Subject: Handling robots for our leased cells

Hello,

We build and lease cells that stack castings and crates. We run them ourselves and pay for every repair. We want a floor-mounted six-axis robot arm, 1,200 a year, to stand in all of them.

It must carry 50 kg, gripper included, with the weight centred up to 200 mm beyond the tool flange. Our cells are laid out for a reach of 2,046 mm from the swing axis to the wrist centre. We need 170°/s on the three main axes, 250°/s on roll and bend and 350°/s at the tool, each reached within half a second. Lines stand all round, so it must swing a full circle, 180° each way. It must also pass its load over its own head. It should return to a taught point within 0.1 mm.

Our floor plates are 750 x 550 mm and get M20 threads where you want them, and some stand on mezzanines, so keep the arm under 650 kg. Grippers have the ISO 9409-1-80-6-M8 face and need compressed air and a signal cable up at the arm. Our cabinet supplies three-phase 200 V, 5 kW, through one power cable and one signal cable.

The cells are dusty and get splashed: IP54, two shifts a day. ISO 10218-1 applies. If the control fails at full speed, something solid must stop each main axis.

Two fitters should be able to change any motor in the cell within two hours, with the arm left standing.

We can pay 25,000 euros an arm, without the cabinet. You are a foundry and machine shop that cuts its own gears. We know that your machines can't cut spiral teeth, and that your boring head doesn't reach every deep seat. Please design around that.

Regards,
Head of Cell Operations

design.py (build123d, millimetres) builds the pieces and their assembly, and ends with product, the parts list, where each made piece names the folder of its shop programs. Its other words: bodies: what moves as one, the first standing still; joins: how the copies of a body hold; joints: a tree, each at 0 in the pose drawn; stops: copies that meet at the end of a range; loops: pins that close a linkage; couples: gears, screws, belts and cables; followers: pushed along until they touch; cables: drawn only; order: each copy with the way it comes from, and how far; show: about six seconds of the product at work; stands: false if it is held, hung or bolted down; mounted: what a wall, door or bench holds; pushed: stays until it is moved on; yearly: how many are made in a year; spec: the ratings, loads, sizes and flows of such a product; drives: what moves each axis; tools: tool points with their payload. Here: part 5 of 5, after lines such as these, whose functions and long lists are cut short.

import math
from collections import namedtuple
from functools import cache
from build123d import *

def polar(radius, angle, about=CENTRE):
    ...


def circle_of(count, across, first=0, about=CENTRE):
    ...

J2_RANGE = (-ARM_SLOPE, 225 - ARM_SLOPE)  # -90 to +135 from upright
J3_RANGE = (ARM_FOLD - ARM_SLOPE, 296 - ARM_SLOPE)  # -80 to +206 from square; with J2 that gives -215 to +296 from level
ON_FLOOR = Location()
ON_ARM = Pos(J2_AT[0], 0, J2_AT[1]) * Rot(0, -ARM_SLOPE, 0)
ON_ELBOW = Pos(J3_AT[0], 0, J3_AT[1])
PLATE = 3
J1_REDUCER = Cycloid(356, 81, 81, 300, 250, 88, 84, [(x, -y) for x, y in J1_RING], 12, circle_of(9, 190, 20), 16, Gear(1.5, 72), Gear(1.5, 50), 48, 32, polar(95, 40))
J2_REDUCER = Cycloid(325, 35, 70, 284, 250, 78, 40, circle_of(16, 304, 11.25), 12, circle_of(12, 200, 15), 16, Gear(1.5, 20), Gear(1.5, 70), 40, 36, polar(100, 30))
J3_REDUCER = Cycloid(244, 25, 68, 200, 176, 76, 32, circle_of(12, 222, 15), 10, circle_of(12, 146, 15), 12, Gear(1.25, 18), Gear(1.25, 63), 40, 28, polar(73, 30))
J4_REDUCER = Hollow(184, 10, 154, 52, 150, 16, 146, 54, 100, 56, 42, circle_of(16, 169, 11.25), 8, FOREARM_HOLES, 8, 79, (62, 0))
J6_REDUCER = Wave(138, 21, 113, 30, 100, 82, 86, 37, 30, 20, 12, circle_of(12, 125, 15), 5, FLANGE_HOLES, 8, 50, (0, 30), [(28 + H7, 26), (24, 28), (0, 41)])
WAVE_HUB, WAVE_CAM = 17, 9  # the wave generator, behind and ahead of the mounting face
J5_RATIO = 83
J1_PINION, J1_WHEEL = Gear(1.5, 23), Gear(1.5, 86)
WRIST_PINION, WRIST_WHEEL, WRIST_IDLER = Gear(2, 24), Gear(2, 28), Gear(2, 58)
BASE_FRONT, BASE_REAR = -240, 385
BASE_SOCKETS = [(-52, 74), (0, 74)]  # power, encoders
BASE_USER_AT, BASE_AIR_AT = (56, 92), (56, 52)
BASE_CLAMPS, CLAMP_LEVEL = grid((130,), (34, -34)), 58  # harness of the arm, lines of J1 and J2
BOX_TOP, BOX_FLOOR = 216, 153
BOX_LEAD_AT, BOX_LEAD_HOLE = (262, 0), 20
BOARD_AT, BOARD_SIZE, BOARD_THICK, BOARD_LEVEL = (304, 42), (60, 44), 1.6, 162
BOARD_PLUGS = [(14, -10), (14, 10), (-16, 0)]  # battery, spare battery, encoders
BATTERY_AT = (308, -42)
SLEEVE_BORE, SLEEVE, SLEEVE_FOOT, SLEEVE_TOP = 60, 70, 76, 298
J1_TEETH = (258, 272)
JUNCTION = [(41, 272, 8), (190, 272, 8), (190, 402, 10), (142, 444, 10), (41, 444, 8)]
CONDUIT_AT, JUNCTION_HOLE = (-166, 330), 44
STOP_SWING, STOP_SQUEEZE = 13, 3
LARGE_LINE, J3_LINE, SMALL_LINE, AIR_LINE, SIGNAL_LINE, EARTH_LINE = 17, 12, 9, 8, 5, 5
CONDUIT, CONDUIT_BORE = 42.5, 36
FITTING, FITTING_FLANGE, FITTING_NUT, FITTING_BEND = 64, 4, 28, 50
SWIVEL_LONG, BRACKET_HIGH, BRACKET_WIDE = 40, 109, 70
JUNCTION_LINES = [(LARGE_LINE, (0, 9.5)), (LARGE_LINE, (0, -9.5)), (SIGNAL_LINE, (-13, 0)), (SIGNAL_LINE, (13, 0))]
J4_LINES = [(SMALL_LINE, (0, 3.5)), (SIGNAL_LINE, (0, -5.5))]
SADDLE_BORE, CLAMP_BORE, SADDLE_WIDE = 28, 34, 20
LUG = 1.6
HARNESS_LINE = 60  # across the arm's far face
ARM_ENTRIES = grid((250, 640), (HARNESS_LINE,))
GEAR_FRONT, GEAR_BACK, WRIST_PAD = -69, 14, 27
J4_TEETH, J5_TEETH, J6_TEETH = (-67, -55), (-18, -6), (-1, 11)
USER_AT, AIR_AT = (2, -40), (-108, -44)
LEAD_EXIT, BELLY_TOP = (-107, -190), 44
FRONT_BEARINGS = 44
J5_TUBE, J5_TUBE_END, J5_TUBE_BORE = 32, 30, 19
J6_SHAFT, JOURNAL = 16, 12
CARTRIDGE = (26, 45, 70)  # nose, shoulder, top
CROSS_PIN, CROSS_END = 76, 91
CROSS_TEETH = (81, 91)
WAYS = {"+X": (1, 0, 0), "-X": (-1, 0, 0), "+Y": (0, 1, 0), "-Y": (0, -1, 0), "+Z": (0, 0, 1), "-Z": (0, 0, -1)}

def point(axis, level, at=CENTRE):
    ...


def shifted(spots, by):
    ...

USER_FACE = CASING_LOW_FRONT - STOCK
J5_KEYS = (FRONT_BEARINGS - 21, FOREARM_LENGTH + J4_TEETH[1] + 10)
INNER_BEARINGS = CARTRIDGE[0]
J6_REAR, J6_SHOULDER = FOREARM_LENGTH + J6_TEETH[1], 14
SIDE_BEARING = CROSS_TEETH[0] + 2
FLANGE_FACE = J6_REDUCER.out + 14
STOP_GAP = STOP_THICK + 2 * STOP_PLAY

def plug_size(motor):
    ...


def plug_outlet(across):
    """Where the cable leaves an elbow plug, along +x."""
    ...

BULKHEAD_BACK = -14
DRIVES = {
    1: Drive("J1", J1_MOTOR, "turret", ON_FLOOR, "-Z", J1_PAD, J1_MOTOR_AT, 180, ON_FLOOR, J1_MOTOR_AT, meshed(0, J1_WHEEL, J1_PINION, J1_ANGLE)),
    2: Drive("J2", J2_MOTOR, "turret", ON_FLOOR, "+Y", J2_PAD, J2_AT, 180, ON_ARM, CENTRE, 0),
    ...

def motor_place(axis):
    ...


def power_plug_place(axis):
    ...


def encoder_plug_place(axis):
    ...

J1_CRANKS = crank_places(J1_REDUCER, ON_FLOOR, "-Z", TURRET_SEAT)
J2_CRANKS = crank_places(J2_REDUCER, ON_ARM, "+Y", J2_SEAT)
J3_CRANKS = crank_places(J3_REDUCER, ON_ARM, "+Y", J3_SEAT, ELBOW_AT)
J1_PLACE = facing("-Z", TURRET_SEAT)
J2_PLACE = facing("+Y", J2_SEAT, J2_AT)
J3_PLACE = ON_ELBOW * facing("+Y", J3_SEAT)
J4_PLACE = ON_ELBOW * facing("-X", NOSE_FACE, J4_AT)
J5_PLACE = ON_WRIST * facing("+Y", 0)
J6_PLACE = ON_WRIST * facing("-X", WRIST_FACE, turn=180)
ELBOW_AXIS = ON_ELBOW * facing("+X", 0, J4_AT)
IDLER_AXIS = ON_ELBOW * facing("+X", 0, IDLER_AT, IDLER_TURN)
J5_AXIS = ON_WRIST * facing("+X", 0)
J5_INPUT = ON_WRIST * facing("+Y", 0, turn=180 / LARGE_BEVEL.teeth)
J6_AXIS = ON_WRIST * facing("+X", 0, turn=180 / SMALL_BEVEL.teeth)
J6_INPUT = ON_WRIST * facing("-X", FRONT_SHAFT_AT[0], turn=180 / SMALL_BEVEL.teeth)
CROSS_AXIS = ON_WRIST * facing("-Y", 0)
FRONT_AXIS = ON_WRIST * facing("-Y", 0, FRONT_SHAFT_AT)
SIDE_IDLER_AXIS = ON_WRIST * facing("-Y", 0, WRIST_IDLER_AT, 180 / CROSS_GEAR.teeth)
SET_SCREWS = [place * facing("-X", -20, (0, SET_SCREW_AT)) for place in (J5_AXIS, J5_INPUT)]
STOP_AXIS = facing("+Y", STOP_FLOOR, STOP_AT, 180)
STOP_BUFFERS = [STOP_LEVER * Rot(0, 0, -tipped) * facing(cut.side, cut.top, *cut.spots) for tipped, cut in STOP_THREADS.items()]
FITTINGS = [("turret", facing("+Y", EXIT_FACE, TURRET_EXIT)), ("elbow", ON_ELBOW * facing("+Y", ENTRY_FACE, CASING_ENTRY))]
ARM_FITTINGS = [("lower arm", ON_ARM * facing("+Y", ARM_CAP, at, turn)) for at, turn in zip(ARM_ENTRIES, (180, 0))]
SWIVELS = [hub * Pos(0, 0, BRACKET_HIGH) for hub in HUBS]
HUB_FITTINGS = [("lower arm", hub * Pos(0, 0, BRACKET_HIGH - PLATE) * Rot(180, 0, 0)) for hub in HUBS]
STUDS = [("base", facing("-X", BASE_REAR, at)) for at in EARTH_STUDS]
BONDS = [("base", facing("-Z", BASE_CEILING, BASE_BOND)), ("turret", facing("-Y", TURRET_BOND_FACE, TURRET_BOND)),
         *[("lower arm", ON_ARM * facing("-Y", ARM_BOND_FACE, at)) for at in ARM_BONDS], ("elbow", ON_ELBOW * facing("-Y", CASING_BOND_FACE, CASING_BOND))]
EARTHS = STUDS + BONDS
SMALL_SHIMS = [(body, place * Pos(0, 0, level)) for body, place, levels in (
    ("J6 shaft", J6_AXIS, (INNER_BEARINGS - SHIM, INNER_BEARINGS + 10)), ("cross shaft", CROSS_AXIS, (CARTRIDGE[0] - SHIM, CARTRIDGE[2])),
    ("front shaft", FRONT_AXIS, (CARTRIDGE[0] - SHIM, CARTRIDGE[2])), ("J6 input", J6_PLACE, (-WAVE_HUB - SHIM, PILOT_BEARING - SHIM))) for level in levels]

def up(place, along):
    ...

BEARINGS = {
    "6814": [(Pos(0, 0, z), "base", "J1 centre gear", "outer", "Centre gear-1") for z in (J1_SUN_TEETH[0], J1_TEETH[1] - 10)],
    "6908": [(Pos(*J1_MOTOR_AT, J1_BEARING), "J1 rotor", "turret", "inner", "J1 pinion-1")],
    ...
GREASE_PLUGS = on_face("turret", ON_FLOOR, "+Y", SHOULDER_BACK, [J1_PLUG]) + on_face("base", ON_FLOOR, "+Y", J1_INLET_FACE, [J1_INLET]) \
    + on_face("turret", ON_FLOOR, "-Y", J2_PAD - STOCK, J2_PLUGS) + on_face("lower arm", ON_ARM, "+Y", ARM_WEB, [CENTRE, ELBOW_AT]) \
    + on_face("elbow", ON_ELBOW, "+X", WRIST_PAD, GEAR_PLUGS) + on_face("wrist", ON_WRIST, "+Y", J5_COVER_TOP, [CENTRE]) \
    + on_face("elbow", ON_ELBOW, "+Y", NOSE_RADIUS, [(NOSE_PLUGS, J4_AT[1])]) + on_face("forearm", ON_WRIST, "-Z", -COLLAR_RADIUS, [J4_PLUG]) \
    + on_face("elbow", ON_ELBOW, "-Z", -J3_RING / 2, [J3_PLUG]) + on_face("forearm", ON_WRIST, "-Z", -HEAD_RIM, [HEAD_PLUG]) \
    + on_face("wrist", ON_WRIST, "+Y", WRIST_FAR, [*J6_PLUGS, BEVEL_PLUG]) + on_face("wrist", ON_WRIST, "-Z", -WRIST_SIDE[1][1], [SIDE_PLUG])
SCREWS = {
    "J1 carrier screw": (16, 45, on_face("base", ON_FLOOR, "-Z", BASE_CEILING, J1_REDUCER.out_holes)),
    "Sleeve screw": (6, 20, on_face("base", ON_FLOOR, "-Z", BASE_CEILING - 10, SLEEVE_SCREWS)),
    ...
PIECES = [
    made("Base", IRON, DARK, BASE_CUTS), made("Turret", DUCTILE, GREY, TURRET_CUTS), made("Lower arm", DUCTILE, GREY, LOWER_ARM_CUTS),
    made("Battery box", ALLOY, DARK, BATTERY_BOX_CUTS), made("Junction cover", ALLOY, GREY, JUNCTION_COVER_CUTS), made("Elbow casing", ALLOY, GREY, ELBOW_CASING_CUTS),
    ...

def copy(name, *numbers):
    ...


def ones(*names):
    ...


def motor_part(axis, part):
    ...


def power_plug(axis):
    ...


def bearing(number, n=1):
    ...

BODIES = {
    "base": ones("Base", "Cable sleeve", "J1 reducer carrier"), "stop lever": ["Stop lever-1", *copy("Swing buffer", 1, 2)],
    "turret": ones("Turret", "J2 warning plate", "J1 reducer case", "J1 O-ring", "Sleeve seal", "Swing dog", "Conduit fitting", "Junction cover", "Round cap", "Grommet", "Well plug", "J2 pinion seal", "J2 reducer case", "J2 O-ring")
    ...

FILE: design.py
# Screws get thread locker, and the faces of grease rooms and covers liquid sealant; neither is listed
JOINS = [
    ["Sleeve seal-1", "Turret-1", "press"], ["J2 pinion seal-1", "Turret-1", "press"], ["Grommet-1", "Turret-1", "press"],
    ["Well plug-1", "Turret-1", "press"], ["Swing dog-1", "Turret-1", "press"], ["Stop pin-1", "Base-1", "press"], ["Sleeve liner-1", "Cable sleeve-1", "press"], ["Centre wheel-1", "Centre gear-1", "press"],
    *[[name, "Elbow casing-1", "press"] for name in ("J3 pinion seal-1", "J4 shaft seal-1", "Idler axle-1", "Gear case dowel-1", "Small grommet-1")],
    *[[cap, "Dress bar-1", "press"] for cap in copy("Bar cap", 1, 2)], ["Saddle-1", "Battery-1", "clamp"], ["Lead grommet-1", "Battery box-1", "press"],
    ["J5 shaft-1", "J5 rear shaft-1", "press"], ["Steady bearing-1", "J5 rear shaft-1", "press"], ["Wrist seal-1", "Wrist housing-1", "press"],
    ["J5 shaft seal-1", "J4 reducer carrier-1", "press"], ["Idler stud-1", "Wrist housing-1", "press"], ["Dust cap-1", "User socket-2", "press"],
    *[[f"Carrier dowel-{a}", f"J{a} reducer carrier-1", "press"] for a in (1, 2, 3)],
    *[[f"Output dowel-{n}", output, "press"] for n, output in enumerate(ones("J4 reducer carrier", "J5 reducer carrier", "J6 reducer flexspline"), 1)],
    ["Head cap-1", "Forearm-1", "press"], ["Tool pin-1", "Tool flange-1", "press"], ["J5 bevel-1", "J5 shaft-1", "press"], ["J5 bevel-2", "J5 reducer input-1", "press"],
    *[[f"Cross pin-{n}", f"Bevel shaft-{n}", "press"] for n in (1, 2, 3)],
    ["Flange bevel-1", "J6 reducer wave generator-1", "press"],
    ["J4 circlip-1", "J4 shaft-1", "snap"], ["J5 circlip-1", "J5 rear shaft-1", "snap"], ["J6 circlip-1", "J6 shaft-1", "snap"], ["Sleeve circlip-1", "Cable sleeve-1", "snap"],
    ["Idler circlip-1", "Idler-1", "snap"], ["Idler circlip-2", "Idler-2", "snap"], ["Side idler circlip-1", "Side idler-1", "snap"],
    *[[key, shaft, "press"] for key, shaft in (
        ("Centre key-1", "Centre gear-1"), ("Key-1", "J4 shaft-1"), ("Key-2", "J5 shaft-1"), ("Key-3", "J5 rear shaft-1"), ("Key-4", "J5 reducer input-1"),
        ("J6 key-1", "J6 shaft-1"), ("J6 key-2", "Flange bevel-1"))],
    # the plugs are pushed in and locked by a coupling nut, which isn't drawn
    *[[f"Encoder plug-{a}", f"Encoder-{a}", "press"] for a in DRIVES],
    *[[power_plug(a), motor_part(a, "frame" if d.motor.plug_at < d.motor.body - 14 else "brake"), "press"] for a, d in DRIVES.items()],
]
for number, rows in BEARINGS.items():
    for n, (_, inner_body, outer_body, pressed, holder) in enumerate(rows, 1):
        inner, outer = bearing(number, n)
        BODIES[inner_body].append(inner)
        BODIES[outer_body].append(outer)
        JOINS.append([f"Bearing {number} {pressed}-{n}", holder, "press"])
for name, places in [(name, row[2]) for name, row in SCREWS.items()] + [("Earth lug", EARTHS), ("Small shim", SMALL_SHIMS), ("Grease plug", GREASE_PLUGS)]:
    for n, (body, _) in enumerate(places, 1):
        BODIES[body].append(f"{name}-{n}")


# ================================================================ motion
def xyz(place):
    return [round(v, 3) for v in place.position]


def hinge(name, on, place, along, axis, moves=None, span=None, **more):
    return {"name": name, "type": "hinge", "on": on, "moves": moves or name, "at": xyz(up(place, along)), "axis": WAYS[axis], **({"range": span} if span else {}), **more}


def couple(follows, drive, ratio, one, other, **more):
    return {"follows": follows, "drive": drive, "ratio": ratio, "between": [one, other], **more}


def keyed(wheel, shaft, place, axis):
    return {"between": [wheel, shaft], "at": xyz(place), "axis": WAYS[axis]}

def teeth_ratio(driver, follower):
    return -driver.teeth / follower.teeth


J1_CENTRE_RATIO = J1_REDUCER.pins * teeth_ratio(J1_REDUCER.crank, J1_REDUCER.sun)
J1_RATIO = (J1_CENTRE_RATIO - 1) * teeth_ratio(J1_WHEEL, J1_PINION)
J2_RATIO, J3_RATIO = (1 - size.pins * teeth_ratio(size.crank, size.sun) for size in (J2_REDUCER, J3_REDUCER))
JOINTS = [
    hinge("J1", "base", J1_PLACE, 40, "+Z", "turret", [-180, 180]),
    hinge("J2", "turret", J2_PLACE, 35, "-Y", "lower arm", J2_RANGE),
    hinge("J3", "lower arm", J3_PLACE, 35, "+Y", "elbow", J3_RANGE),
    hinge("J4", "elbow", J4_PLACE, 10, "-X", "forearm", [-360, 360]),
    hinge("J5", "forearm", J5_PLACE, 62, "+Y", "wrist", [-125, 125]),
    hinge("J6", "wrist", J6_PLACE, 26, "-X", "flange", [-360, 360], after={f"J{a}": 0 for a in range(1, 6)}),
    hinge("stop lever", "base", STOP_AXIS, STOP_GAP / 2, "-Y", span=[0, 2 * STOP_SWING]),
    *[hinge(name, "lower arm", place, 12, "+Y") for name, place in zip(("shoulder swivel", "elbow swivel"), SWIVELS)],
    hinge("J1 centre gear", "base", ON_FLOOR, J1_TEETH[0], "+Z"),
    *[hinge(f"J{a} rotor", d.link, motor_place(a), -d.motor.flange, {1: "+Z", 2: "-Y", 3: "+Y"}.get(a, "-X")) for a, d in DRIVES.items()],
    *[hinge(f"J{a} crank {k}", on, place, 30, axis) for a, on, places, axis in ((1, "base", J1_CRANKS, "+Z"), (2, "lower arm", J2_CRANKS, "-Y"), (3, "lower arm", J3_CRANKS, "+Y")) for k, place in enumerate(places, 1)],
    hinge("J4 shaft", "elbow", ELBOW_AXIS, GEAR_FRONT, "-X"), hinge("J4 idler", "elbow", IDLER_AXIS, J4_TEETH[0] + 6, "-X"),
    hinge("J5 input", "forearm", J5_INPUT, 62, "+Y"), hinge("J5 shaft", "forearm", J5_AXIS, FRONT_BEARINGS + 9, "-X"), hinge("J5 wheel", "elbow", ELBOW_AXIS, J5_TEETH[0], "-X"),
    hinge("J6 input", "wrist", J6_PLACE, 6 - WAVE_HUB, "-X"), hinge("front shaft", "wrist", FRONT_AXIS, CARTRIDGE[1], "+Y"), hinge("side idler", "wrist", SIDE_IDLER_AXIS, SIDE_BEARING + 3, "+Y"),
    hinge("cross gear", "wrist", CROSS_AXIS, CROSS_TEETH[0], "+Y"), hinge("cross shaft", "forearm", CROSS_AXIS, CARTRIDGE[1], "+Y"),
    hinge("J6 shaft", "forearm", J6_AXIS, INNER_BEARINGS + 5, "-X"), hinge("J6 wheel", "elbow", ELBOW_AXIS, J6_TEETH[0], "-X"), hinge("J6 idler", "elbow", IDLER_AXIS, J6_TEETH[0] + 6, "-X"),
]
COUPLES = [
    *[couple(f"J{a} crank {k}", f"J{a}", turns, f"J{a} reducer crank-{k}", f"J{a} reducer {part}-1", unit=True)
      for a, turns, part in ((1, J1_REDUCER.pins, "case"), (2, -J2_REDUCER.pins, "carrier"), (3, J3_REDUCER.pins, "case")) for k in (1, 2, 3)],
    couple("J1 centre gear", "J1 crank 1", teeth_ratio(J1_REDUCER.crank, J1_REDUCER.sun), "Centre gear-1", "J1 reducer crank-1"),
    couple("J1 rotor", "J1", J1_RATIO, "J1 pinion-1", "Centre wheel-1", planet=True),
    couple("J2 rotor", "J2", J2_RATIO, "J2 pinion-1", "J2 reducer crank-1", planet=True),
    couple("J3 rotor", "J3", -J3_RATIO, "J3 pinion-1", "J3 reducer crank-1", planet=True),
    couple("J4 shaft", "J4", -J4_REDUCER.ratio, "J4 reducer input-1", "J4 reducer carrier-1", unit=True),
    couple("J4 idler", "J4 shaft", teeth_ratio(WRIST_WHEEL, WRIST_IDLER), "Idler-1", "J4 shaft-1"),
    couple("J4 rotor", "J4 idler", teeth_ratio(WRIST_IDLER, WRIST_PINION), "Wrist pinion-1", "Idler-1"),
    couple("J5 input", "J5", J5_RATIO, "J5 reducer input-1", "J5 reducer case-1", unit=True),
    couple("J5 shaft", "J5 input", 1, "J5 bevel-1", "J5 bevel-2"),
    couple("J5 rotor", "J5 wheel", teeth_ratio(WRIST_WHEEL, WRIST_PINION), "Wrist pinion-2", "J5 wheel-1"),
    couple("J6 input", "J6", -J6_REDUCER.ratio, "J6 reducer wave generator-1", "J6 reducer flexspline-1", unit=True),
    couple("front shaft", "J6 input", 1, "Bevel shaft-3", "Flange bevel-1"),
    couple("side idler", "front shaft", -1, "Side idler-1", "Side gear-2"),
    couple("cross gear", "side idler", -1, "Side gear-1", "Side idler-1"),
    couple("J6 shaft", "cross shaft", -1, "Bevel shaft-1", "Bevel shaft-2"),
    couple("J6 idler", "J6 wheel", teeth_ratio(WRIST_WHEEL, WRIST_IDLER), "Idler-2", "J6 wheel-1"),
    couple("J6 rotor", "J6 idler", teeth_ratio(WRIST_IDLER, WRIST_PINION), "Wrist pinion-3", "Idler-2"),
]
# These wheels mesh in one link and are keyed or pinned to a shaft that runs in the next: so the wrist axes add up at their motors.
LOOPS = [
    keyed("J5 wheel", "J5 shaft", J5_AXIS * Pos(J5_TUBE_END / 2, 0, J5_KEYS[1] + 11), "+X"),
    keyed("J6 wheel", "J6 shaft", J6_AXIS * Pos(JOURNAL / 2, 0, J6_REAR - 6), "+X"),
    keyed("cross gear", "cross shaft", CROSS_AXIS * Pos(JOURNAL / 2 + 1, 0, CROSS_PIN), "+Y"),
]
# Rated and peak N m, and degrees a second. J1 to J3 are limited by their reducers, the wrist by its motors at 70 to 75 % efficiency.
RATINGS = {1: (1950, 4900, 170), 2: (3100, 7800, 170), 3: (1070, 2690, 170), 4: (220, 600, 250), 5: (230, 600, 250), 6: (130, 280, 350)}


def pose(seconds, *angles):
    return {"move": {f"J{a}": angle for a, angle in enumerate(angles, 1)}, "seconds": seconds}


SHOW = [pose(1.6, 50, 95, 75, 0, -70, 90), pose(0.7, 50, 108, 70, 0, -52, 90), pose(0.8, 50, 70, 75, 0, -95, 90),
        pose(1.8, -135, 60, 70, 180, 60, -180), pose(1, -135, 100, 85, 180, 75, -270), pose(1.8, 0, 0, 0, 0, 0, 0)]


# ================================================================ cables
Station = namedtuple("Station", "body at way")


def stations(body, frame, *rows):
    """Places that a cable passes, each with its heading."""
    headings = [Vector(WAYS.get(way, way)).normalized() for _, way in rows]
    return [Station(body, (frame * Pos(*at)).position, (Location((0, 0, 0), frame.orientation) * Pos(way)).position) for (at, _), way in zip(rows, headings)]


def beside(path, offset):
    """The same path, moved sideways without twisting."""
    moved, offset = [], Vector(offset)
    for before, here in zip(path[:1] + path, path):
        offset -= (before.way + here.way) * (offset.dot(here.way) / (1 + before.way.dot(here.way)))
        moved.append(here._replace(at=here.at + offset))
    return moved


def into_plug(body, place, across):
    return stations(body, place, (plug_outlet(across), "-X"))


def power_end(axis):
    return into_plug(DRIVES[axis].link, power_plug_place(axis), plug_size(DRIVES[axis].motor))


def encoder_end(axis):
    return into_plug(DRIVES[axis].link, encoder_plug_place(axis), 14)


def in_base(*rows):
    return stations("base", ON_FLOOR, *rows)


def in_turret(*rows):
    return stations("turret", ON_FLOOR, *rows)


def in_elbow(*rows):
    return stations("elbow", ON_ELBOW, *rows)


def from_panel(at, dy=0, dz=0, behind=-16):
    return in_base(((BASE_REAR + PLATE + behind, at[0] + dy, at[1] + dz), "-X"))


def up_the_sleeve(clamp, y):
    level = CLAMP_LEVEL - CLAMP_BORE / 2
    return in_base(((clamp[0] + 24, clamp[1], level), "-X"), ((clamp[0] - 12, clamp[1], level), "-X"), ((60, 1.25 * y, level + 2), (-1, -y / 80, 0.1)), ((0, y, 106), "+Z")) \
        + in_turret(((0, y, SLEEVE_TOP + 4), "+Z"))


def on_lug(lug, way):
    """An earth lead's end, at the raised tab of its ring terminal."""
    x, y, _ = WAYS[way]
    return stations(*lug, ((-6.5 * x, -6.5 * y, LUG), (x, y, -1)))


def backward(path):
    return [s._replace(way=-s.way) for s in path[::-1]]


def cable(d, path, finish="black rubber"):
    return {"d": d, "finish": finish, "through": [[s.body, [round(v, 1) for v in s.at], [round(v, 3) for v in s.way]] for s in path]}


def through_bend(fitting):
    top = FITTING_FLANGE + FITTING_BEND
    middle = polar(FITTING_BEND, 135, (FITTING_BEND, FITTING_FLANGE))
    return stations(*fitting, ((0, 0, -14), "+Z"), ((0, 0, FITTING_FLANGE), "+Z"), ((middle[0], 0, middle[1]), (1, 0, 1)), ((FITTING_BEND, 0, top), "+X"), ((FITTING_BEND + FITTING_NUT, 0, top), "+X"))


def through_fitting(fitting):
    return stations(*fitting, ((0, 0, -16), "+Z"), ((0, 0, FITTING_FLANGE + FITTING_NUT), "+Z"))


def to_swivel(fitting, swivel):
    """Straight out of a fitting, then half a circle into the swivel on the joint's axis. It keeps this shape in every pose."""
    (body, place), end = fitting, up(swivel, SWIVEL_LONG).position
    out, start = Vector(WAYS["+Y"]), Vector(place.position.X, end.Y, place.position.Z)
    across, radius = (start - end).normalized(), (start - end).length / 2
    return [Station(body, (start + end) / 2 + (across * cos + out * sin) * radius, out * cos - across * sin) for cos, sin in (polar(1, angle) for angle in range(0, 181, 30))]


def under_swivel(n):
    """Through the swivel and the bend under it, and on into the arm."""
    return stations("lower arm", SWIVELS[n], ((0, 0, SWIVEL_LONG), "-Z")) + through_bend(HUB_FITTINGS[n])[1:] + backward(through_bend(ARM_FITTINGS[n]))


# The arm's harness crosses J2 and J3 in a loop of conduit each, bent to over three diameters; between them it runs inside the lower arm.
# A loop ends in a swivel, so it is never wrung. The lines lie loose in it, are laid at mid-range, and are of the kind that twists 360 degrees a metre; they take 220.
TO_SHOULDER = up_the_sleeve(BASE_CLAMPS[0], 12) + in_turret(((14, 36, 340), (0.7, 1, 0.4))) + through_fitting(FITTINGS[0])
SHOULDER_LOOP, ELBOW_LOOP = to_swivel(FITTINGS[0], SWIVELS[0]), backward(to_swivel(FITTINGS[1], SWIVELS[1]))
IN_CASING = backward(through_fitting(FITTINGS[1])) + in_elbow(
    ((-198, 53, 155), (0.9, -1, -0.45)), ((-150, 46, 131), (1, 0.45, -0.65)), ((-110, 37, 67), (0.7, -0.75, -1)), ((-91, -6, 0), "-Z"), ((-91, -6, -26), "-Z"))
LOWER_HALF = TO_SHOULDER + SHOULDER_LOOP[:-2] + under_swivel(0) + stations("lower arm", ON_ARM, ((ARM_ENTRIES[0][0] + 55, 192, HARNESS_LINE), "+X"))
HARNESS = LOWER_HALF + stations("lower arm", ON_ARM, ((ARM_ENTRIES[1][0] - 55, 192, HARNESS_LINE), "+X")) + backward(under_swivel(1)) + ELBOW_LOOP[2:] + IN_CASING
THICK = [beside(HARNESS, (0, *at)) for at in circle_of(5, 21.2)]
THIN = [beside(HARNESS, (0, *at)) for at in circle_of(5, 25, 36)]
SHOULDER_LINES = up_the_sleeve(BASE_CLAMPS[1], -15) + in_turret(((49, -14, 383), (1, -0.45, 0.7)), ((96, -67, 396), (0.4, -1, -0.05)), ((110, -136, 361), (-0.45, -1, -0.85)))
POWER, SIGNAL = BASE_SOCKETS
EARTH = "green plastic"


def to_junction(line, offset):
    y, z = shifted([JUNCTION_LINES[line][1]], CONDUIT_AT)[0]
    return beside(SHOULDER_LINES, (0, *offset)) + in_turret(((JUNCTION[0][0] + 12, y, z), "-X"), ((JUNCTION[0][0] - 4, y, z), "-X"))


def out_of_belly(line):
    x, y = shifted([J4_LINES[line][1]], LEAD_EXIT)[0]
    return in_elbow(((x, y, BELLY_TOP - 12), "+Z"), ((x, y, BELLY_TOP + 2), "+Z"))


def under_j3_motor(y, z):
    return in_elbow(((-62, y / 2, z + 16), (1, -0.2, -0.7)), ((0, y, z), (1, -0.3, 0)))


CABLES = [
    cable(CONDUIT, TO_SHOULDER[-1:] + SHOULDER_LOOP, "black plastic"),
    *[cable(CONDUIT, through_bend(hub)[-1:] + backward(through_bend(entry))[:1], "black plastic") for hub, entry in zip(HUB_FITTINGS, ARM_FITTINGS)],
    cable(CONDUIT, ELBOW_LOOP + IN_CASING[:1], "black plastic"),
    # the user's line and air
    cable(SMALL_LINE, from_panel(BASE_USER_AT, behind=BULKHEAD_BACK) + THICK[0][:-1] + in_elbow(((USER_FACE - PLATE - BULKHEAD_BACK, *USER_AT), "-X"))),
    cable(AIR_LINE, from_panel(BASE_AIR_AT, behind=BULKHEAD_BACK) + THICK[1][:-1] + in_elbow(((-86, -66, -44), "-Y"), ((USER_FACE - PLATE - BULKHEAD_BACK, *AIR_AT), "-X")), "blue plastic"),
    # J1 and J2: power with brake, and encoder
    cable(LARGE_LINE, from_panel(POWER, 0, -18) + to_junction(0, (0, -8.6)) + in_turret(((-44, -200, 402), (-0.25, -0.5, 1)), ((-30, -246, 472), (0.6, -0.3, 0.8))) + power_end(1)),
    cable(LARGE_LINE, from_panel(POWER) + to_junction(1, (0, 8.6)) + in_turret(((-30, -166, 334), (-1, 0, 0.3))) + power_end(2)),
    cable(SIGNAL_LINE, from_panel(SIGNAL, 0, -2) + to_junction(2, (-9.5, 2.6)) + in_turret(
        ((-36, -186, 400), (0, -0.2, 1)), ((2, -196, 552), (0.3, 0.1, 1)), ((66, -188, 590), (1, 0.1, 0.15)), ((112, -170, 634), (0, 0.3, 1)), ((83, -125, 674), "+Y")) + encoder_end(1), "light grey plastic"),
    cable(SIGNAL_LINE, from_panel(SIGNAL, 0, -12) + to_junction(3, (-9.5, -2.6)) + in_turret(((-56, -186, 400), (-0.2, -0.2, 1)), ((-70, -189, 470), (-0.3, 0, 1))) + encoder_end(2), "light grey plastic"),
    # J3 to J6: each motor has its own power line and encoder line, which end in its plugs
    cable(J3_LINE, from_panel(POWER, 0, 15) + HARNESS + in_elbow(((-86, -56, -74), (0.05, -1, -0.15)), ((-83, -108, -80), "-Y")) + power_end(3)),
    cable(SMALL_LINE, from_panel(POWER, -9.5, 24) + THICK[2] + in_elbow(((-98, -80, -72), "-Y"), ((-100, -160, -50), (-0.1, -1, 1))) + out_of_belly(0) + in_elbow(((-117, -165, 74), (-0.6, 1, 0.2))) + power_end(4)),
    cable(SMALL_LINE, from_panel(POWER, 0, 25) + THICK[3] + under_j3_motor(-10, -104) + in_elbow(((54, -34, -82), (1, -0.5, 0.9)), ((80, -56, -24), "+Z"), ((106, -50, 52), (0.6, 0.3, 0.7))) + power_end(5)),
    cable(SMALL_LINE, from_panel(POWER, 9.5, 24) + THICK[4] + under_j3_motor(-30, -104) + in_elbow(((54, -56, -82), (1, -0.5, 0.9)), ((80, -84, -24), "+Z"), ((106, -92, 46), (0.6, -0.3, 0.6))) + power_end(6)),
    cable(SIGNAL_LINE, from_panel(SIGNAL, -4, 8) + THIN[0] + in_elbow(((-76, -70, -62), "-Y"), ((-66, -142, -62), (0.7, -1, 0.3))) + encoder_end(3)),
    cable(SIGNAL_LINE, from_panel(SIGNAL, 4, 8) + THIN[1] + in_elbow(((-106, -80, -78), "-Y"), ((-104, -172, -56), (0, -1, 1))) + out_of_belly(1)
          + in_elbow(((-131, -200, 66), "-X"), ((-228, -204, 84), (-0.4, 0, 1))) + encoder_end(4)),
    cable(SIGNAL_LINE, from_panel(SIGNAL, -4, 16) + THIN[2] + under_j3_motor(-20, -112)
          + in_elbow(((56, -46, -90), (1, -0.5, 0.9)), ((82, -66, -24), "+Z"), ((112, -66, 40), (1, 0, 0.9)), ((164, -44, 100), (0.3, 0.8, 0.6))) + encoder_end(5)),
    cable(SIGNAL_LINE, from_panel(SIGNAL, 4, 16) + THIN[3] + under_j3_motor(-38, -112)
          + in_elbow(((56, -64, -90), (1, -0.4, 0.9)), ((82, -74, -24), "+Z"), ((112, -75, 40), (1, 0, 0.9)), ((164, -98, 92), (0.3, -0.8, 0.6))) + encoder_end(6)),
    # protective earth, 6 mm2: socket to connector plate, from there to base, turret and lower arm, and on to the elbow; each motor's frame has its own in its power line
    cable(EARTH_LINE, from_panel(POWER, -11, -26) + in_base(((BASE_REAR - 32, -69, 67), (0.05, -0.3, 1))) + on_lug(STUDS[3], "-Y"), EARTH),
    cable(EARTH_LINE, backward(on_lug(STUDS[0], "-X")) + in_base(((340, -36, 28), (-1, 0.3, 0)), ((140, 0, 30), "-X"), ((52, 0, 76), "+Z")) + on_lug(BONDS[0], "+X"), EARTH),
    cable(EARTH_LINE, backward(on_lug(STUDS[1], "-Y")) + in_base(((330, -78, 46), (-1, 0.1, 0))) + beside(SHOULDER_LINES, (0, 8, 0))[:-1] + in_turret(((126, -116, 366), (0.1, -0.3, -1))) + on_lug(BONDS[1], "+X"), EARTH),
    cable(EARTH_LINE, backward(on_lug(STUDS[2], "-Y")) + in_base(((330, -78, 68), (-1, 0.2, 0))) + THIN[4][:len(LOWER_HALF)] + on_lug(BONDS[2], "+X"), EARTH),
    cable(EARTH_LINE, backward(on_lug(BONDS[3], "-X")) + THIN[4][len(LOWER_HALF):] + in_elbow(((-76, 30, -74), (0.6, 1, -0.5))) + on_lug(BONDS[4], "+X"), EARTH),
    # tether of the dust cap
    cable(4, in_elbow(((USER_FACE - 25, USER_AT[0] - 17, USER_AT[1] + 8), (-0.2, -1, 0.4)), ((-178, -100, -48), (0, -0.2, -1)), ((-170, -112, -116), "+X"), ((-156, -110, -84), "+Z"), ((USER_FACE - 20, AIR_AT[0], AIR_AT[1] - 10), "+Z")), "white plastic"),
    # battery to board, board to the signal socket
    cable(3, in_base(((BATTERY_AT[0] + 27, BATTERY_AT[1], BOARD_LEVEL + SADDLE_BORE / 2), "+X"), ((354, -14, 184), "+Y"), ((336, BOARD_AT[1] + BOARD_PLUGS[0][1], 188), "-X"),
                     ((*shifted(BOARD_PLUGS, BOARD_AT)[0], BOARD_LEVEL + BOARD_THICK), "-Z")), "red plastic"),
    cable(3, in_base(((*shifted(BOARD_PLUGS, BOARD_AT)[2], BOARD_LEVEL + BOARD_THICK), "+Z"), ((276, 22, 194), (-0.5, -0.8, 0)), ((*BOX_LEAD_AT, BOX_FLOOR + 8), "-Z"), ((*BOX_LEAD_AT, 126), "-Z"), ((300, 0, 100), "+X"),
                     ((BASE_REAR + PLATE - 16, SIGNAL[0], SIGNAL[1] + 26), "+X")), "red plastic"),
]


# ================================================================ assembly
def put(side, *copies, travel=400):
    return {"put": [name for item in copies for name in ([item] if isinstance(item, str) else item)], "from": WAYS[side], "travel": travel}


def first(*copies):
    return {"put": list(copies)}


def screw_in(name, *numbers, travel=400):
    places = SCREWS[name][2]
    numbers = numbers or range(1, len(places) + 1)
    return {"put": copy(name, *numbers), "from": [round(v) for v in places[numbers[0] - 1][1].z_axis.direction], "travel": travel}


def fit_group(name, side, *steps, travel=600, path=None):
    return [{"group": name, "steps": list(steps)}, {"put": ["@" + name], "path": path} if path else put(side, "@" + name, travel=travel)]


def opposite(side):
    return ("-" if side[0] == "+" else "+") + side[1]


def plug_in(name, place):
    return {"put": [name], "from": [round(v) for v in place.z_axis.direction], "travel": 40}


def fit_cycloid(axis, side):
    unit = ones(f"J{axis} reducer case", f"J{axis} reducer carrier") + copy(f"J{axis} reducer crank", 1, 2, 3)
    return fit_group(f"J{axis} reducer", side, first(*unit), put("+Z" if axis == 1 else "-Y", f"J{axis} O-ring-1"), put("-Z" if axis == 1 else "+Y", f"Carrier dowel-{axis}"))


def fit_drive(axis):
    side, back = DRIVES[axis].side, opposite(DRIVES[axis].side)
    pinion = [put(side, f"J{axis} pinion-1"), screw_in(f"J{axis} pinion screw")] if axis < 4 else \
        [put(side, f"Wrist pinion-{axis - 3}"), put(side, f"Pinion washer-{axis - 3}"), screw_in("Wrist pinion screw", axis - 3)]
    if axis == 1:
        pinion[:1] = fit_group("J1 pinion", side, first("J1 pinion-1"), put(side, bearing("6908")))
    flange_screws, start = ("Large motor screw", 4 * axis - 3) if axis < 3 else ("Small motor screw", 4 * axis - 11)
    return [*fit_group(f"J{axis} drive", back, first(*[motor_part(axis, part) for part in ("frame", "stator", "brake", "rotor")]), *pinion,
                       put(back, f"Encoder-{axis}"), screw_in("Encoder screw", 2 * axis - 1, 2 * axis),
                       plug_in(f"Encoder plug-{axis}", encoder_plug_place(axis)), plug_in(power_plug(axis), power_plug_place(axis)),
                       path=[(-64, 0, 0), (0, -300, 0)] if axis == 4 else None),
            screw_in(flange_screws, *range(start, start + 4), travel=140 if axis == 4 else 400)]


def fit_panel(n, side):
    return [put(side, f"User socket-{n}", f"Air union-{n}"), put(opposite(side), f"Socket nut-{n}", f"Union nut-{n}")]


def fit_cartridge(n, name, *outside):
    shaft = fit_group(f"bevel shaft {n + 1}", "+Y", first(f"Bevel shaft-{n + 1}"), put("-Y", f"Small shim-{2 * n + 1}"), put("-Y", bearing("6901", 2 * n - 1)), put("-Y", f"Cartridge spacer-{n}"))
    return [*fit_group(f"cartridge {n}", "-Y", first(name), *outside, *shaft, put("-Y", f"Cartridge wave washer-{n}"), put("-Y", bearing("6901", 2 * n))),
            screw_in("Cartridge screw", *range(4 * n - 3, 4 * n + 1)), put("-Y", f"Small shim-{2 * n + 2}"), put("-Y", f"Side gear-{n}"), put("+X" if n == 1 else "-X", f"Cross pin-{n + 1}", travel=100)]


def fit_idler(n, side):
    return [*fit_group(f"idler {n}", side, first(f"Idler-{n}"), put(opposite(side), bearing("6004", n)), put(opposite(side), f"Idler circlip-{n}")), put(side, f"Idler spacer-{n}")]


def fit_hub(n, name):
    """The cap over a carrier's screws, and the bracket with its swivel."""
    four = range(4 * n - 3, 4 * n + 1)
    return [put("+Y", f"{name} cap-1"), screw_in("Cap screw", 2 * n - 1, 2 * n),
            *fit_group(f"{name} swivel", "+Y", first(f"{name} bracket-1"), put("-Y", f"Conduit elbow-{n + 2}"), put("+Y", f"Swivel flange-{n}", f"Swivel collar-{n}"),
                       screw_in("Swivel screw", *four), put("-Y", copy("Swivel nut", *four))), screw_in("Bracket screw", *four)]


def fit_bond(n, side):
    return [put(side, f"Earth lug-{n + len(STUDS)}"), screw_in("Bonding screw", n)]


def past_ribs(name):
    return [{"put": copy(name, 3 * k + 1, 3 * k + 2, 3 * k + 3), "path": [(-85, 0, 0), point("X", 0, polar(150, 45 + 90 * k))]} for k in range(4)]


def along_axis(name, place):
    return {"put": [name], "from": [round(v, 4) for v in place.z_axis.direction], "travel": 30}


def sideways(name, place, travel=30):
    return {"put": [name], "from": [round(v, 4) for v in place.x_axis.direction], "travel": travel}


ORDER = [
    *fit_group("foot", "+Z", first("Base-1"), *fit_cycloid(1, "+Z"), screw_in("J1 carrier screw"), put("-Z", "Cable sleeve-1"), screw_in("Sleeve screw"),
               {"put": copy("Harness clamp", 1, 2), "path": [(0, 0, -5), (-15, 0, 0), (0, 0, -100)]}, screw_in("Saddle screw", 3, 4, 5, 6),
               put("+Z", "Sleeve liner-1"), *fit_bond(1, "-Z")),
    put("+Y", "Grease plug-2"), *fit_group("stop lever", "+Y", first("Stop lever-1"), *map(along_axis, copy("Swing buffer", 1, 2), STOP_BUFFERS)), put("+Y", "Stop pin-1"),
    *fit_group("connector panel", "+X", first("Connector plate-1"), put("+X", copy("Base socket", 1, 2)), screw_in("Socket screw"), *fit_panel(1, "+X"),
               put("-X", copy("Earth lug", 1, 2, 3, 4)), screw_in("Earth screw"), put("+X", copy("Earth nut", 1, 2, 3, 4))), screw_in("Plate screw", *range(1, 7)),
    put("-X", "Front plate-1"), screw_in("Plate screw", *range(7, 11)),
    put("+Z", "Box gasket-1"), put("+Z", "Battery box-1"), screw_in("Box screw"), put("+Z", "Lead grommet-1", "Battery board-1", "Battery-1"), screw_in("Board screw"), put("+Z", "Saddle-1"), screw_in("Saddle screw", 1, 2),
    put("+Z", "Lid gasket-1"), put("+Z", "Battery lid-1"), screw_in("Lid screw"),
    *fit_group("centre gear", "+Z", first("Centre gear-1"), put("+X", "Centre key-1"), put("+Z", "Centre wheel-1"), put("-Z", bearing("6814", 1)), put("+Z", bearing("6814", 2))), put("+Z", "Sleeve circlip-1"),
    *fit_group("turret", "+Z", first("Turret-1"), put("-Z", "Sleeve seal-1", "Swing dog-1")),
    screw_in("Turret screw", *range(1, 9), 10, travel=600), {"put": ["Turret screw-9"], "path": [(0, 0, 110), (0, -200, 0)]},
    put("+Y", "Grease plug-1"), put("+Z", "Well plug-1", copy("Eye bolt", 1, 2, 3)), put("-Y", copy("Grease plug", 3, 4), "J2 pinion seal-1", "Round cap-1"), screw_in("Round cap screw"),
    put("-X", "Buffer-1"), put("+X", "Buffer-2"), put("-X", "Grommet-1"), put("+Y", "Conduit fitting-1"), screw_in("Fitting screw", 1, 2, 3, 4), *fit_bond(2, "-Y"),
    *fit_drive(1), *fit_cycloid(2, "+Y"), screw_in("J2 case screw"), *fit_drive(2), put("-Y", "Junction cover-1"), screw_in("Junction screw"),
    put("-Y", "J2 warning plate-1"), screw_in("Warning screw"),
    put("+Y", "Lower arm-1"), screw_in("J2 carrier screw"), put("+Y", "Grease plug-5"), *fit_hub(1, "Shoulder"),
    put("+Y", copy("Conduit elbow", 1, 2)), screw_in("Fitting screw", *range(9, 17)), *fit_bond(3, "-Y"), *fit_bond(4, "-Y"), put("-Y", "Arm hatch-1"), screw_in("Hatch screw"),
    *fit_group(
        "elbow", "-Y", first("Elbow casing-1"), put("-Y", "J3 pinion seal-1"), *fit_bond(5, "-Y"), put("+Z", "Small grommet-1"),
        put("-X", copy("Elbow buffer", 1, 2)), put("+X", copy("Elbow buffer", 3, 4)), put("+Y", "Conduit fitting-2"), screw_in("Fitting screw", 5, 6, 7, 8),
        put("+Y", "Grease plug-10"), put("-Z", "Grease plug-12"),
        *fit_cycloid(3, "+Y"), screw_in("J3 case screw"), *fit_drive(3),
        put("+X", "J4 shaft seal-1", "Gear case dowel-1"), *fit_group("J4 shaft", "+X", first("J4 shaft-1"), put("-X", bearing("6810"))),
        {"put": ["Key-1"], "path": [(0, 8, 0), (-100, 0, 0)]},
        *fit_group("J4 reducer", "-X", first(*ones("J4 reducer case", "J4 reducer carrier", "J4 reducer input"), *copy("J4 reducer bearing inner", 1, 2), *copy("J4 reducer bearing outer", 1, 2)),
                   put("-X", "Output dowel-1")), screw_in("J4 case screw"), put("-X", "J4 circlip-1"), put("-X", "J5 shaft seal-1")),
    screw_in("J3 carrier screw"), put("+Y", "Grease plug-6"), *fit_hub(2, "Elbow"),
    put("-X", "Forearm-1"), *past_ribs("Forearm washer"), *past_ribs("Forearm screw"),
    *fit_group(
        "J5 shaft", "-X", first("J5 rear shaft-1"), put("-X", "Steady bearing-1"), put("-X", "J5 shaft-1"), put("-X", bearing("6906", 2)), put("-X", bearing("6906", 1)), put("-X", "Large shim-1"),
        sideways("Key-2", J5_AXIS), put("-X", "J5 bevel-1"), along_axis("Bevel set screw-1", SET_SCREWS[0]), travel=1200),
    # each long shaft is backed up through the open head while its rear bearing is pressed on
    put("+X", "Wave washer-1"), put("+X", bearing("6806")), sideways("Key-3", J5_AXIS),
    *fit_group("J6 shaft", "-X", first("Bevel shaft-1"), put("+X", "Small shim-1"), put("+X", bearing("6801", 1)), put("+X", bearing("6801", 2)), put("+X", "Small shim-2"), put("+X", "J6 shaft-1"),
               sideways("Cross pin-1", J6_AXIS), travel=1200),
    put("+X", "J6 wave washer-1"), put("+X", bearing("6801", 3)), sideways("J6 key-1", J6_AXIS),
    *fit_group("idler axle", "+X", first("Idler axle-1"), *fit_idler(1, "-X")),
    put("+X", "J5 wheel-1"), put("+X", "J5 circlip-1"), put("+X", "J6 wheel-1"), put("+X", "J6 circlip-1"), *fit_idler(2, "+X"), put("-X", "Head cap-1"),
    *fit_drive(4), put("+X", "Gear case-1"), screw_in("Gear case screw"), put("+X", copy("Grease plug", 7, 8)), *fit_drive(5), *fit_drive(6),
    *fit_group("user panel", "-X", first("User plate-1"), *fit_panel(2, "-X"), put("-X", "Dust cap-1")), screw_in("User plate screw"),
    put("-Y", "Side cover-1"), put("-Y", "J3 warning plate-1"), screw_in("Side cover screw"), put("+X", "Rear cover-1"), screw_in("Rear cover screw"), put("-Z", "Cable guard-1"), screw_in("Guard screw"),
    put("+Z", "Dress bar-1"), screw_in("Bar screw"), put("-Y", "Bar cap-1"), put("+Y", "Bar cap-2"),
    *fit_group("wrist housing", "-X", first("Wrist housing-1"), put("-Y", "Wrist seal-1")),
    *fit_group("J5 reducer", "+Y", first(*ones("J5 reducer case", "J5 reducer carrier", "J5 reducer input")), put("-Y", "Large shim-2", "Output dowel-2"),
               {"put": ["Key-4"], "path": [[round(5 * v, 3) for v in J5_INPUT.x_axis.direction], (0, -60, 0)]}, put("-Y", "J5 bevel-2"), along_axis("Bevel set screw-2", SET_SCREWS[1])),
    screw_in("J5 carrier screw"), put("+Y", "J5 cover-1"), screw_in("J5 case screw"), put("+Y", "Grease plug-9"),
    *fit_cartridge(1, "Cartridge-1", put("+Y", bearing("6811"))), *fit_cartridge(2, "Front cartridge-1"),
    *fit_group("J6 input", "-X", first("Flange bevel-1"), put("-X", "Small shim-7"), sideways("J6 key-2", J6_INPUT),
               *fit_group("J6 generator", "-X", first("J6 reducer wave generator-1"), put("+X", bearing("6004", 3))), put("-X", "J6 spacer-1"), put("-X", "Small shim-8"), put("-X", bearing("6001"))),
    *fit_group("J6 reducer", "-X", first(*ones("J6 reducer flexspline", "J6 reducer case", "J6 reducer seal ring")), put("-X", "Output dowel-3")), screw_in("J6 case screw"),
    put("-Y", "Idler stud-1"), *fit_group("side idler", "-Y", first("Side idler-1"), put("+Y", bearing("6900")), put("+Y", "Side idler circlip-1")), put("-Y", "Stud washer-1"), screw_in("Stud screw"),
    put("+Y", copy("Grease plug", 14, 15, 16)), put("-Z", copy("Grease plug", 11, 13, 17), travel=100),
    put("-Y", "Wrist cover-1"), screw_in("Wrist cover screw"), put("-X", "Tool flange-1"), screw_in("Flange screw"), put("-X", "Tool pin-1"),
]

product = {
    "name": "Six-axis handling robot, 50 kg",
    "yearly": 1200,
    "pieces": {name: piece for group in PIECES for name, piece in group.items()},
    "bodies": BODIES,
    "joins": JOINS,
    "joints": JOINTS,
    "couples": COUPLES,
    "loops": LOOPS,
    "stops": [{"joint": "stop lever", "at": angle, "between": [f"Swing buffer-{n}", "Base-1"]} for n, angle in enumerate((0, 2 * STOP_SWING), 1)],
    "followers": [{"joint": "stop lever", "between": ["Stop lever-1", "Swing dog-1"], "pushed": True}],
    # J6's motor turns with J5 as well as with J4
    "drives": [{"joint": f"J{a}", "by": [motor_part(a, "stator"), motor_part(a, "rotor")], "rated": rated, "peak": peak, "speed": speed, "brake": True, **({"with": "J4"} if a > 4 else {})}
               for a, (rated, peak, speed) in RATINGS.items()],
    "tools": [{"on": "Tool flange-1", "at": xyz(up(J6_PLACE, FLANGE_FACE)), "payload_kg": 50}],
    # Supply, all from the controller's cabinet through the two base sockets; its stop button opens the 200 V contactors and drops the brakes.
    #   200 V three-phase, from one servo amplifier an axis: J1 25 A (70 A peak), J2 33 A (84 A), J3 15 A (42 A), J4 to J6 6 A (18 A); a power line to each, with earth.
    #   Their cores: J1 and J2 4 x 6 mm2, J3 4 x 2.5, J4 to J6 4 x 1, each with a brake pair.
    #   24 V 5 A, from the brake relays: a pair to each brake in its motor's power line.
    #   5 V 1.5 A and a serial pair, from the axis board: each encoder, by the signal lines.
    #   3.6 V 1 mA, from the battery through the battery board to the signal socket: keeps the encoders' turn counts.
    #   User line, 23 cores of 2 A, and air line, 6 bar: base panel to elbow panel.
    "cables": CABLES,
    "order": ORDER,
    "show": SHOW,
    "stands": False,
    "mounted": ["Base-1"],
    "spec": {"grams": 550000, "volts": 200, "watts": 5000, "ip": 54, "mates": [["Tool flange-1", "PCD 80"]], "loads": [{"on": "Tool flange-1", "newtons": 490, "way": [0, 0, -1]}]},
}
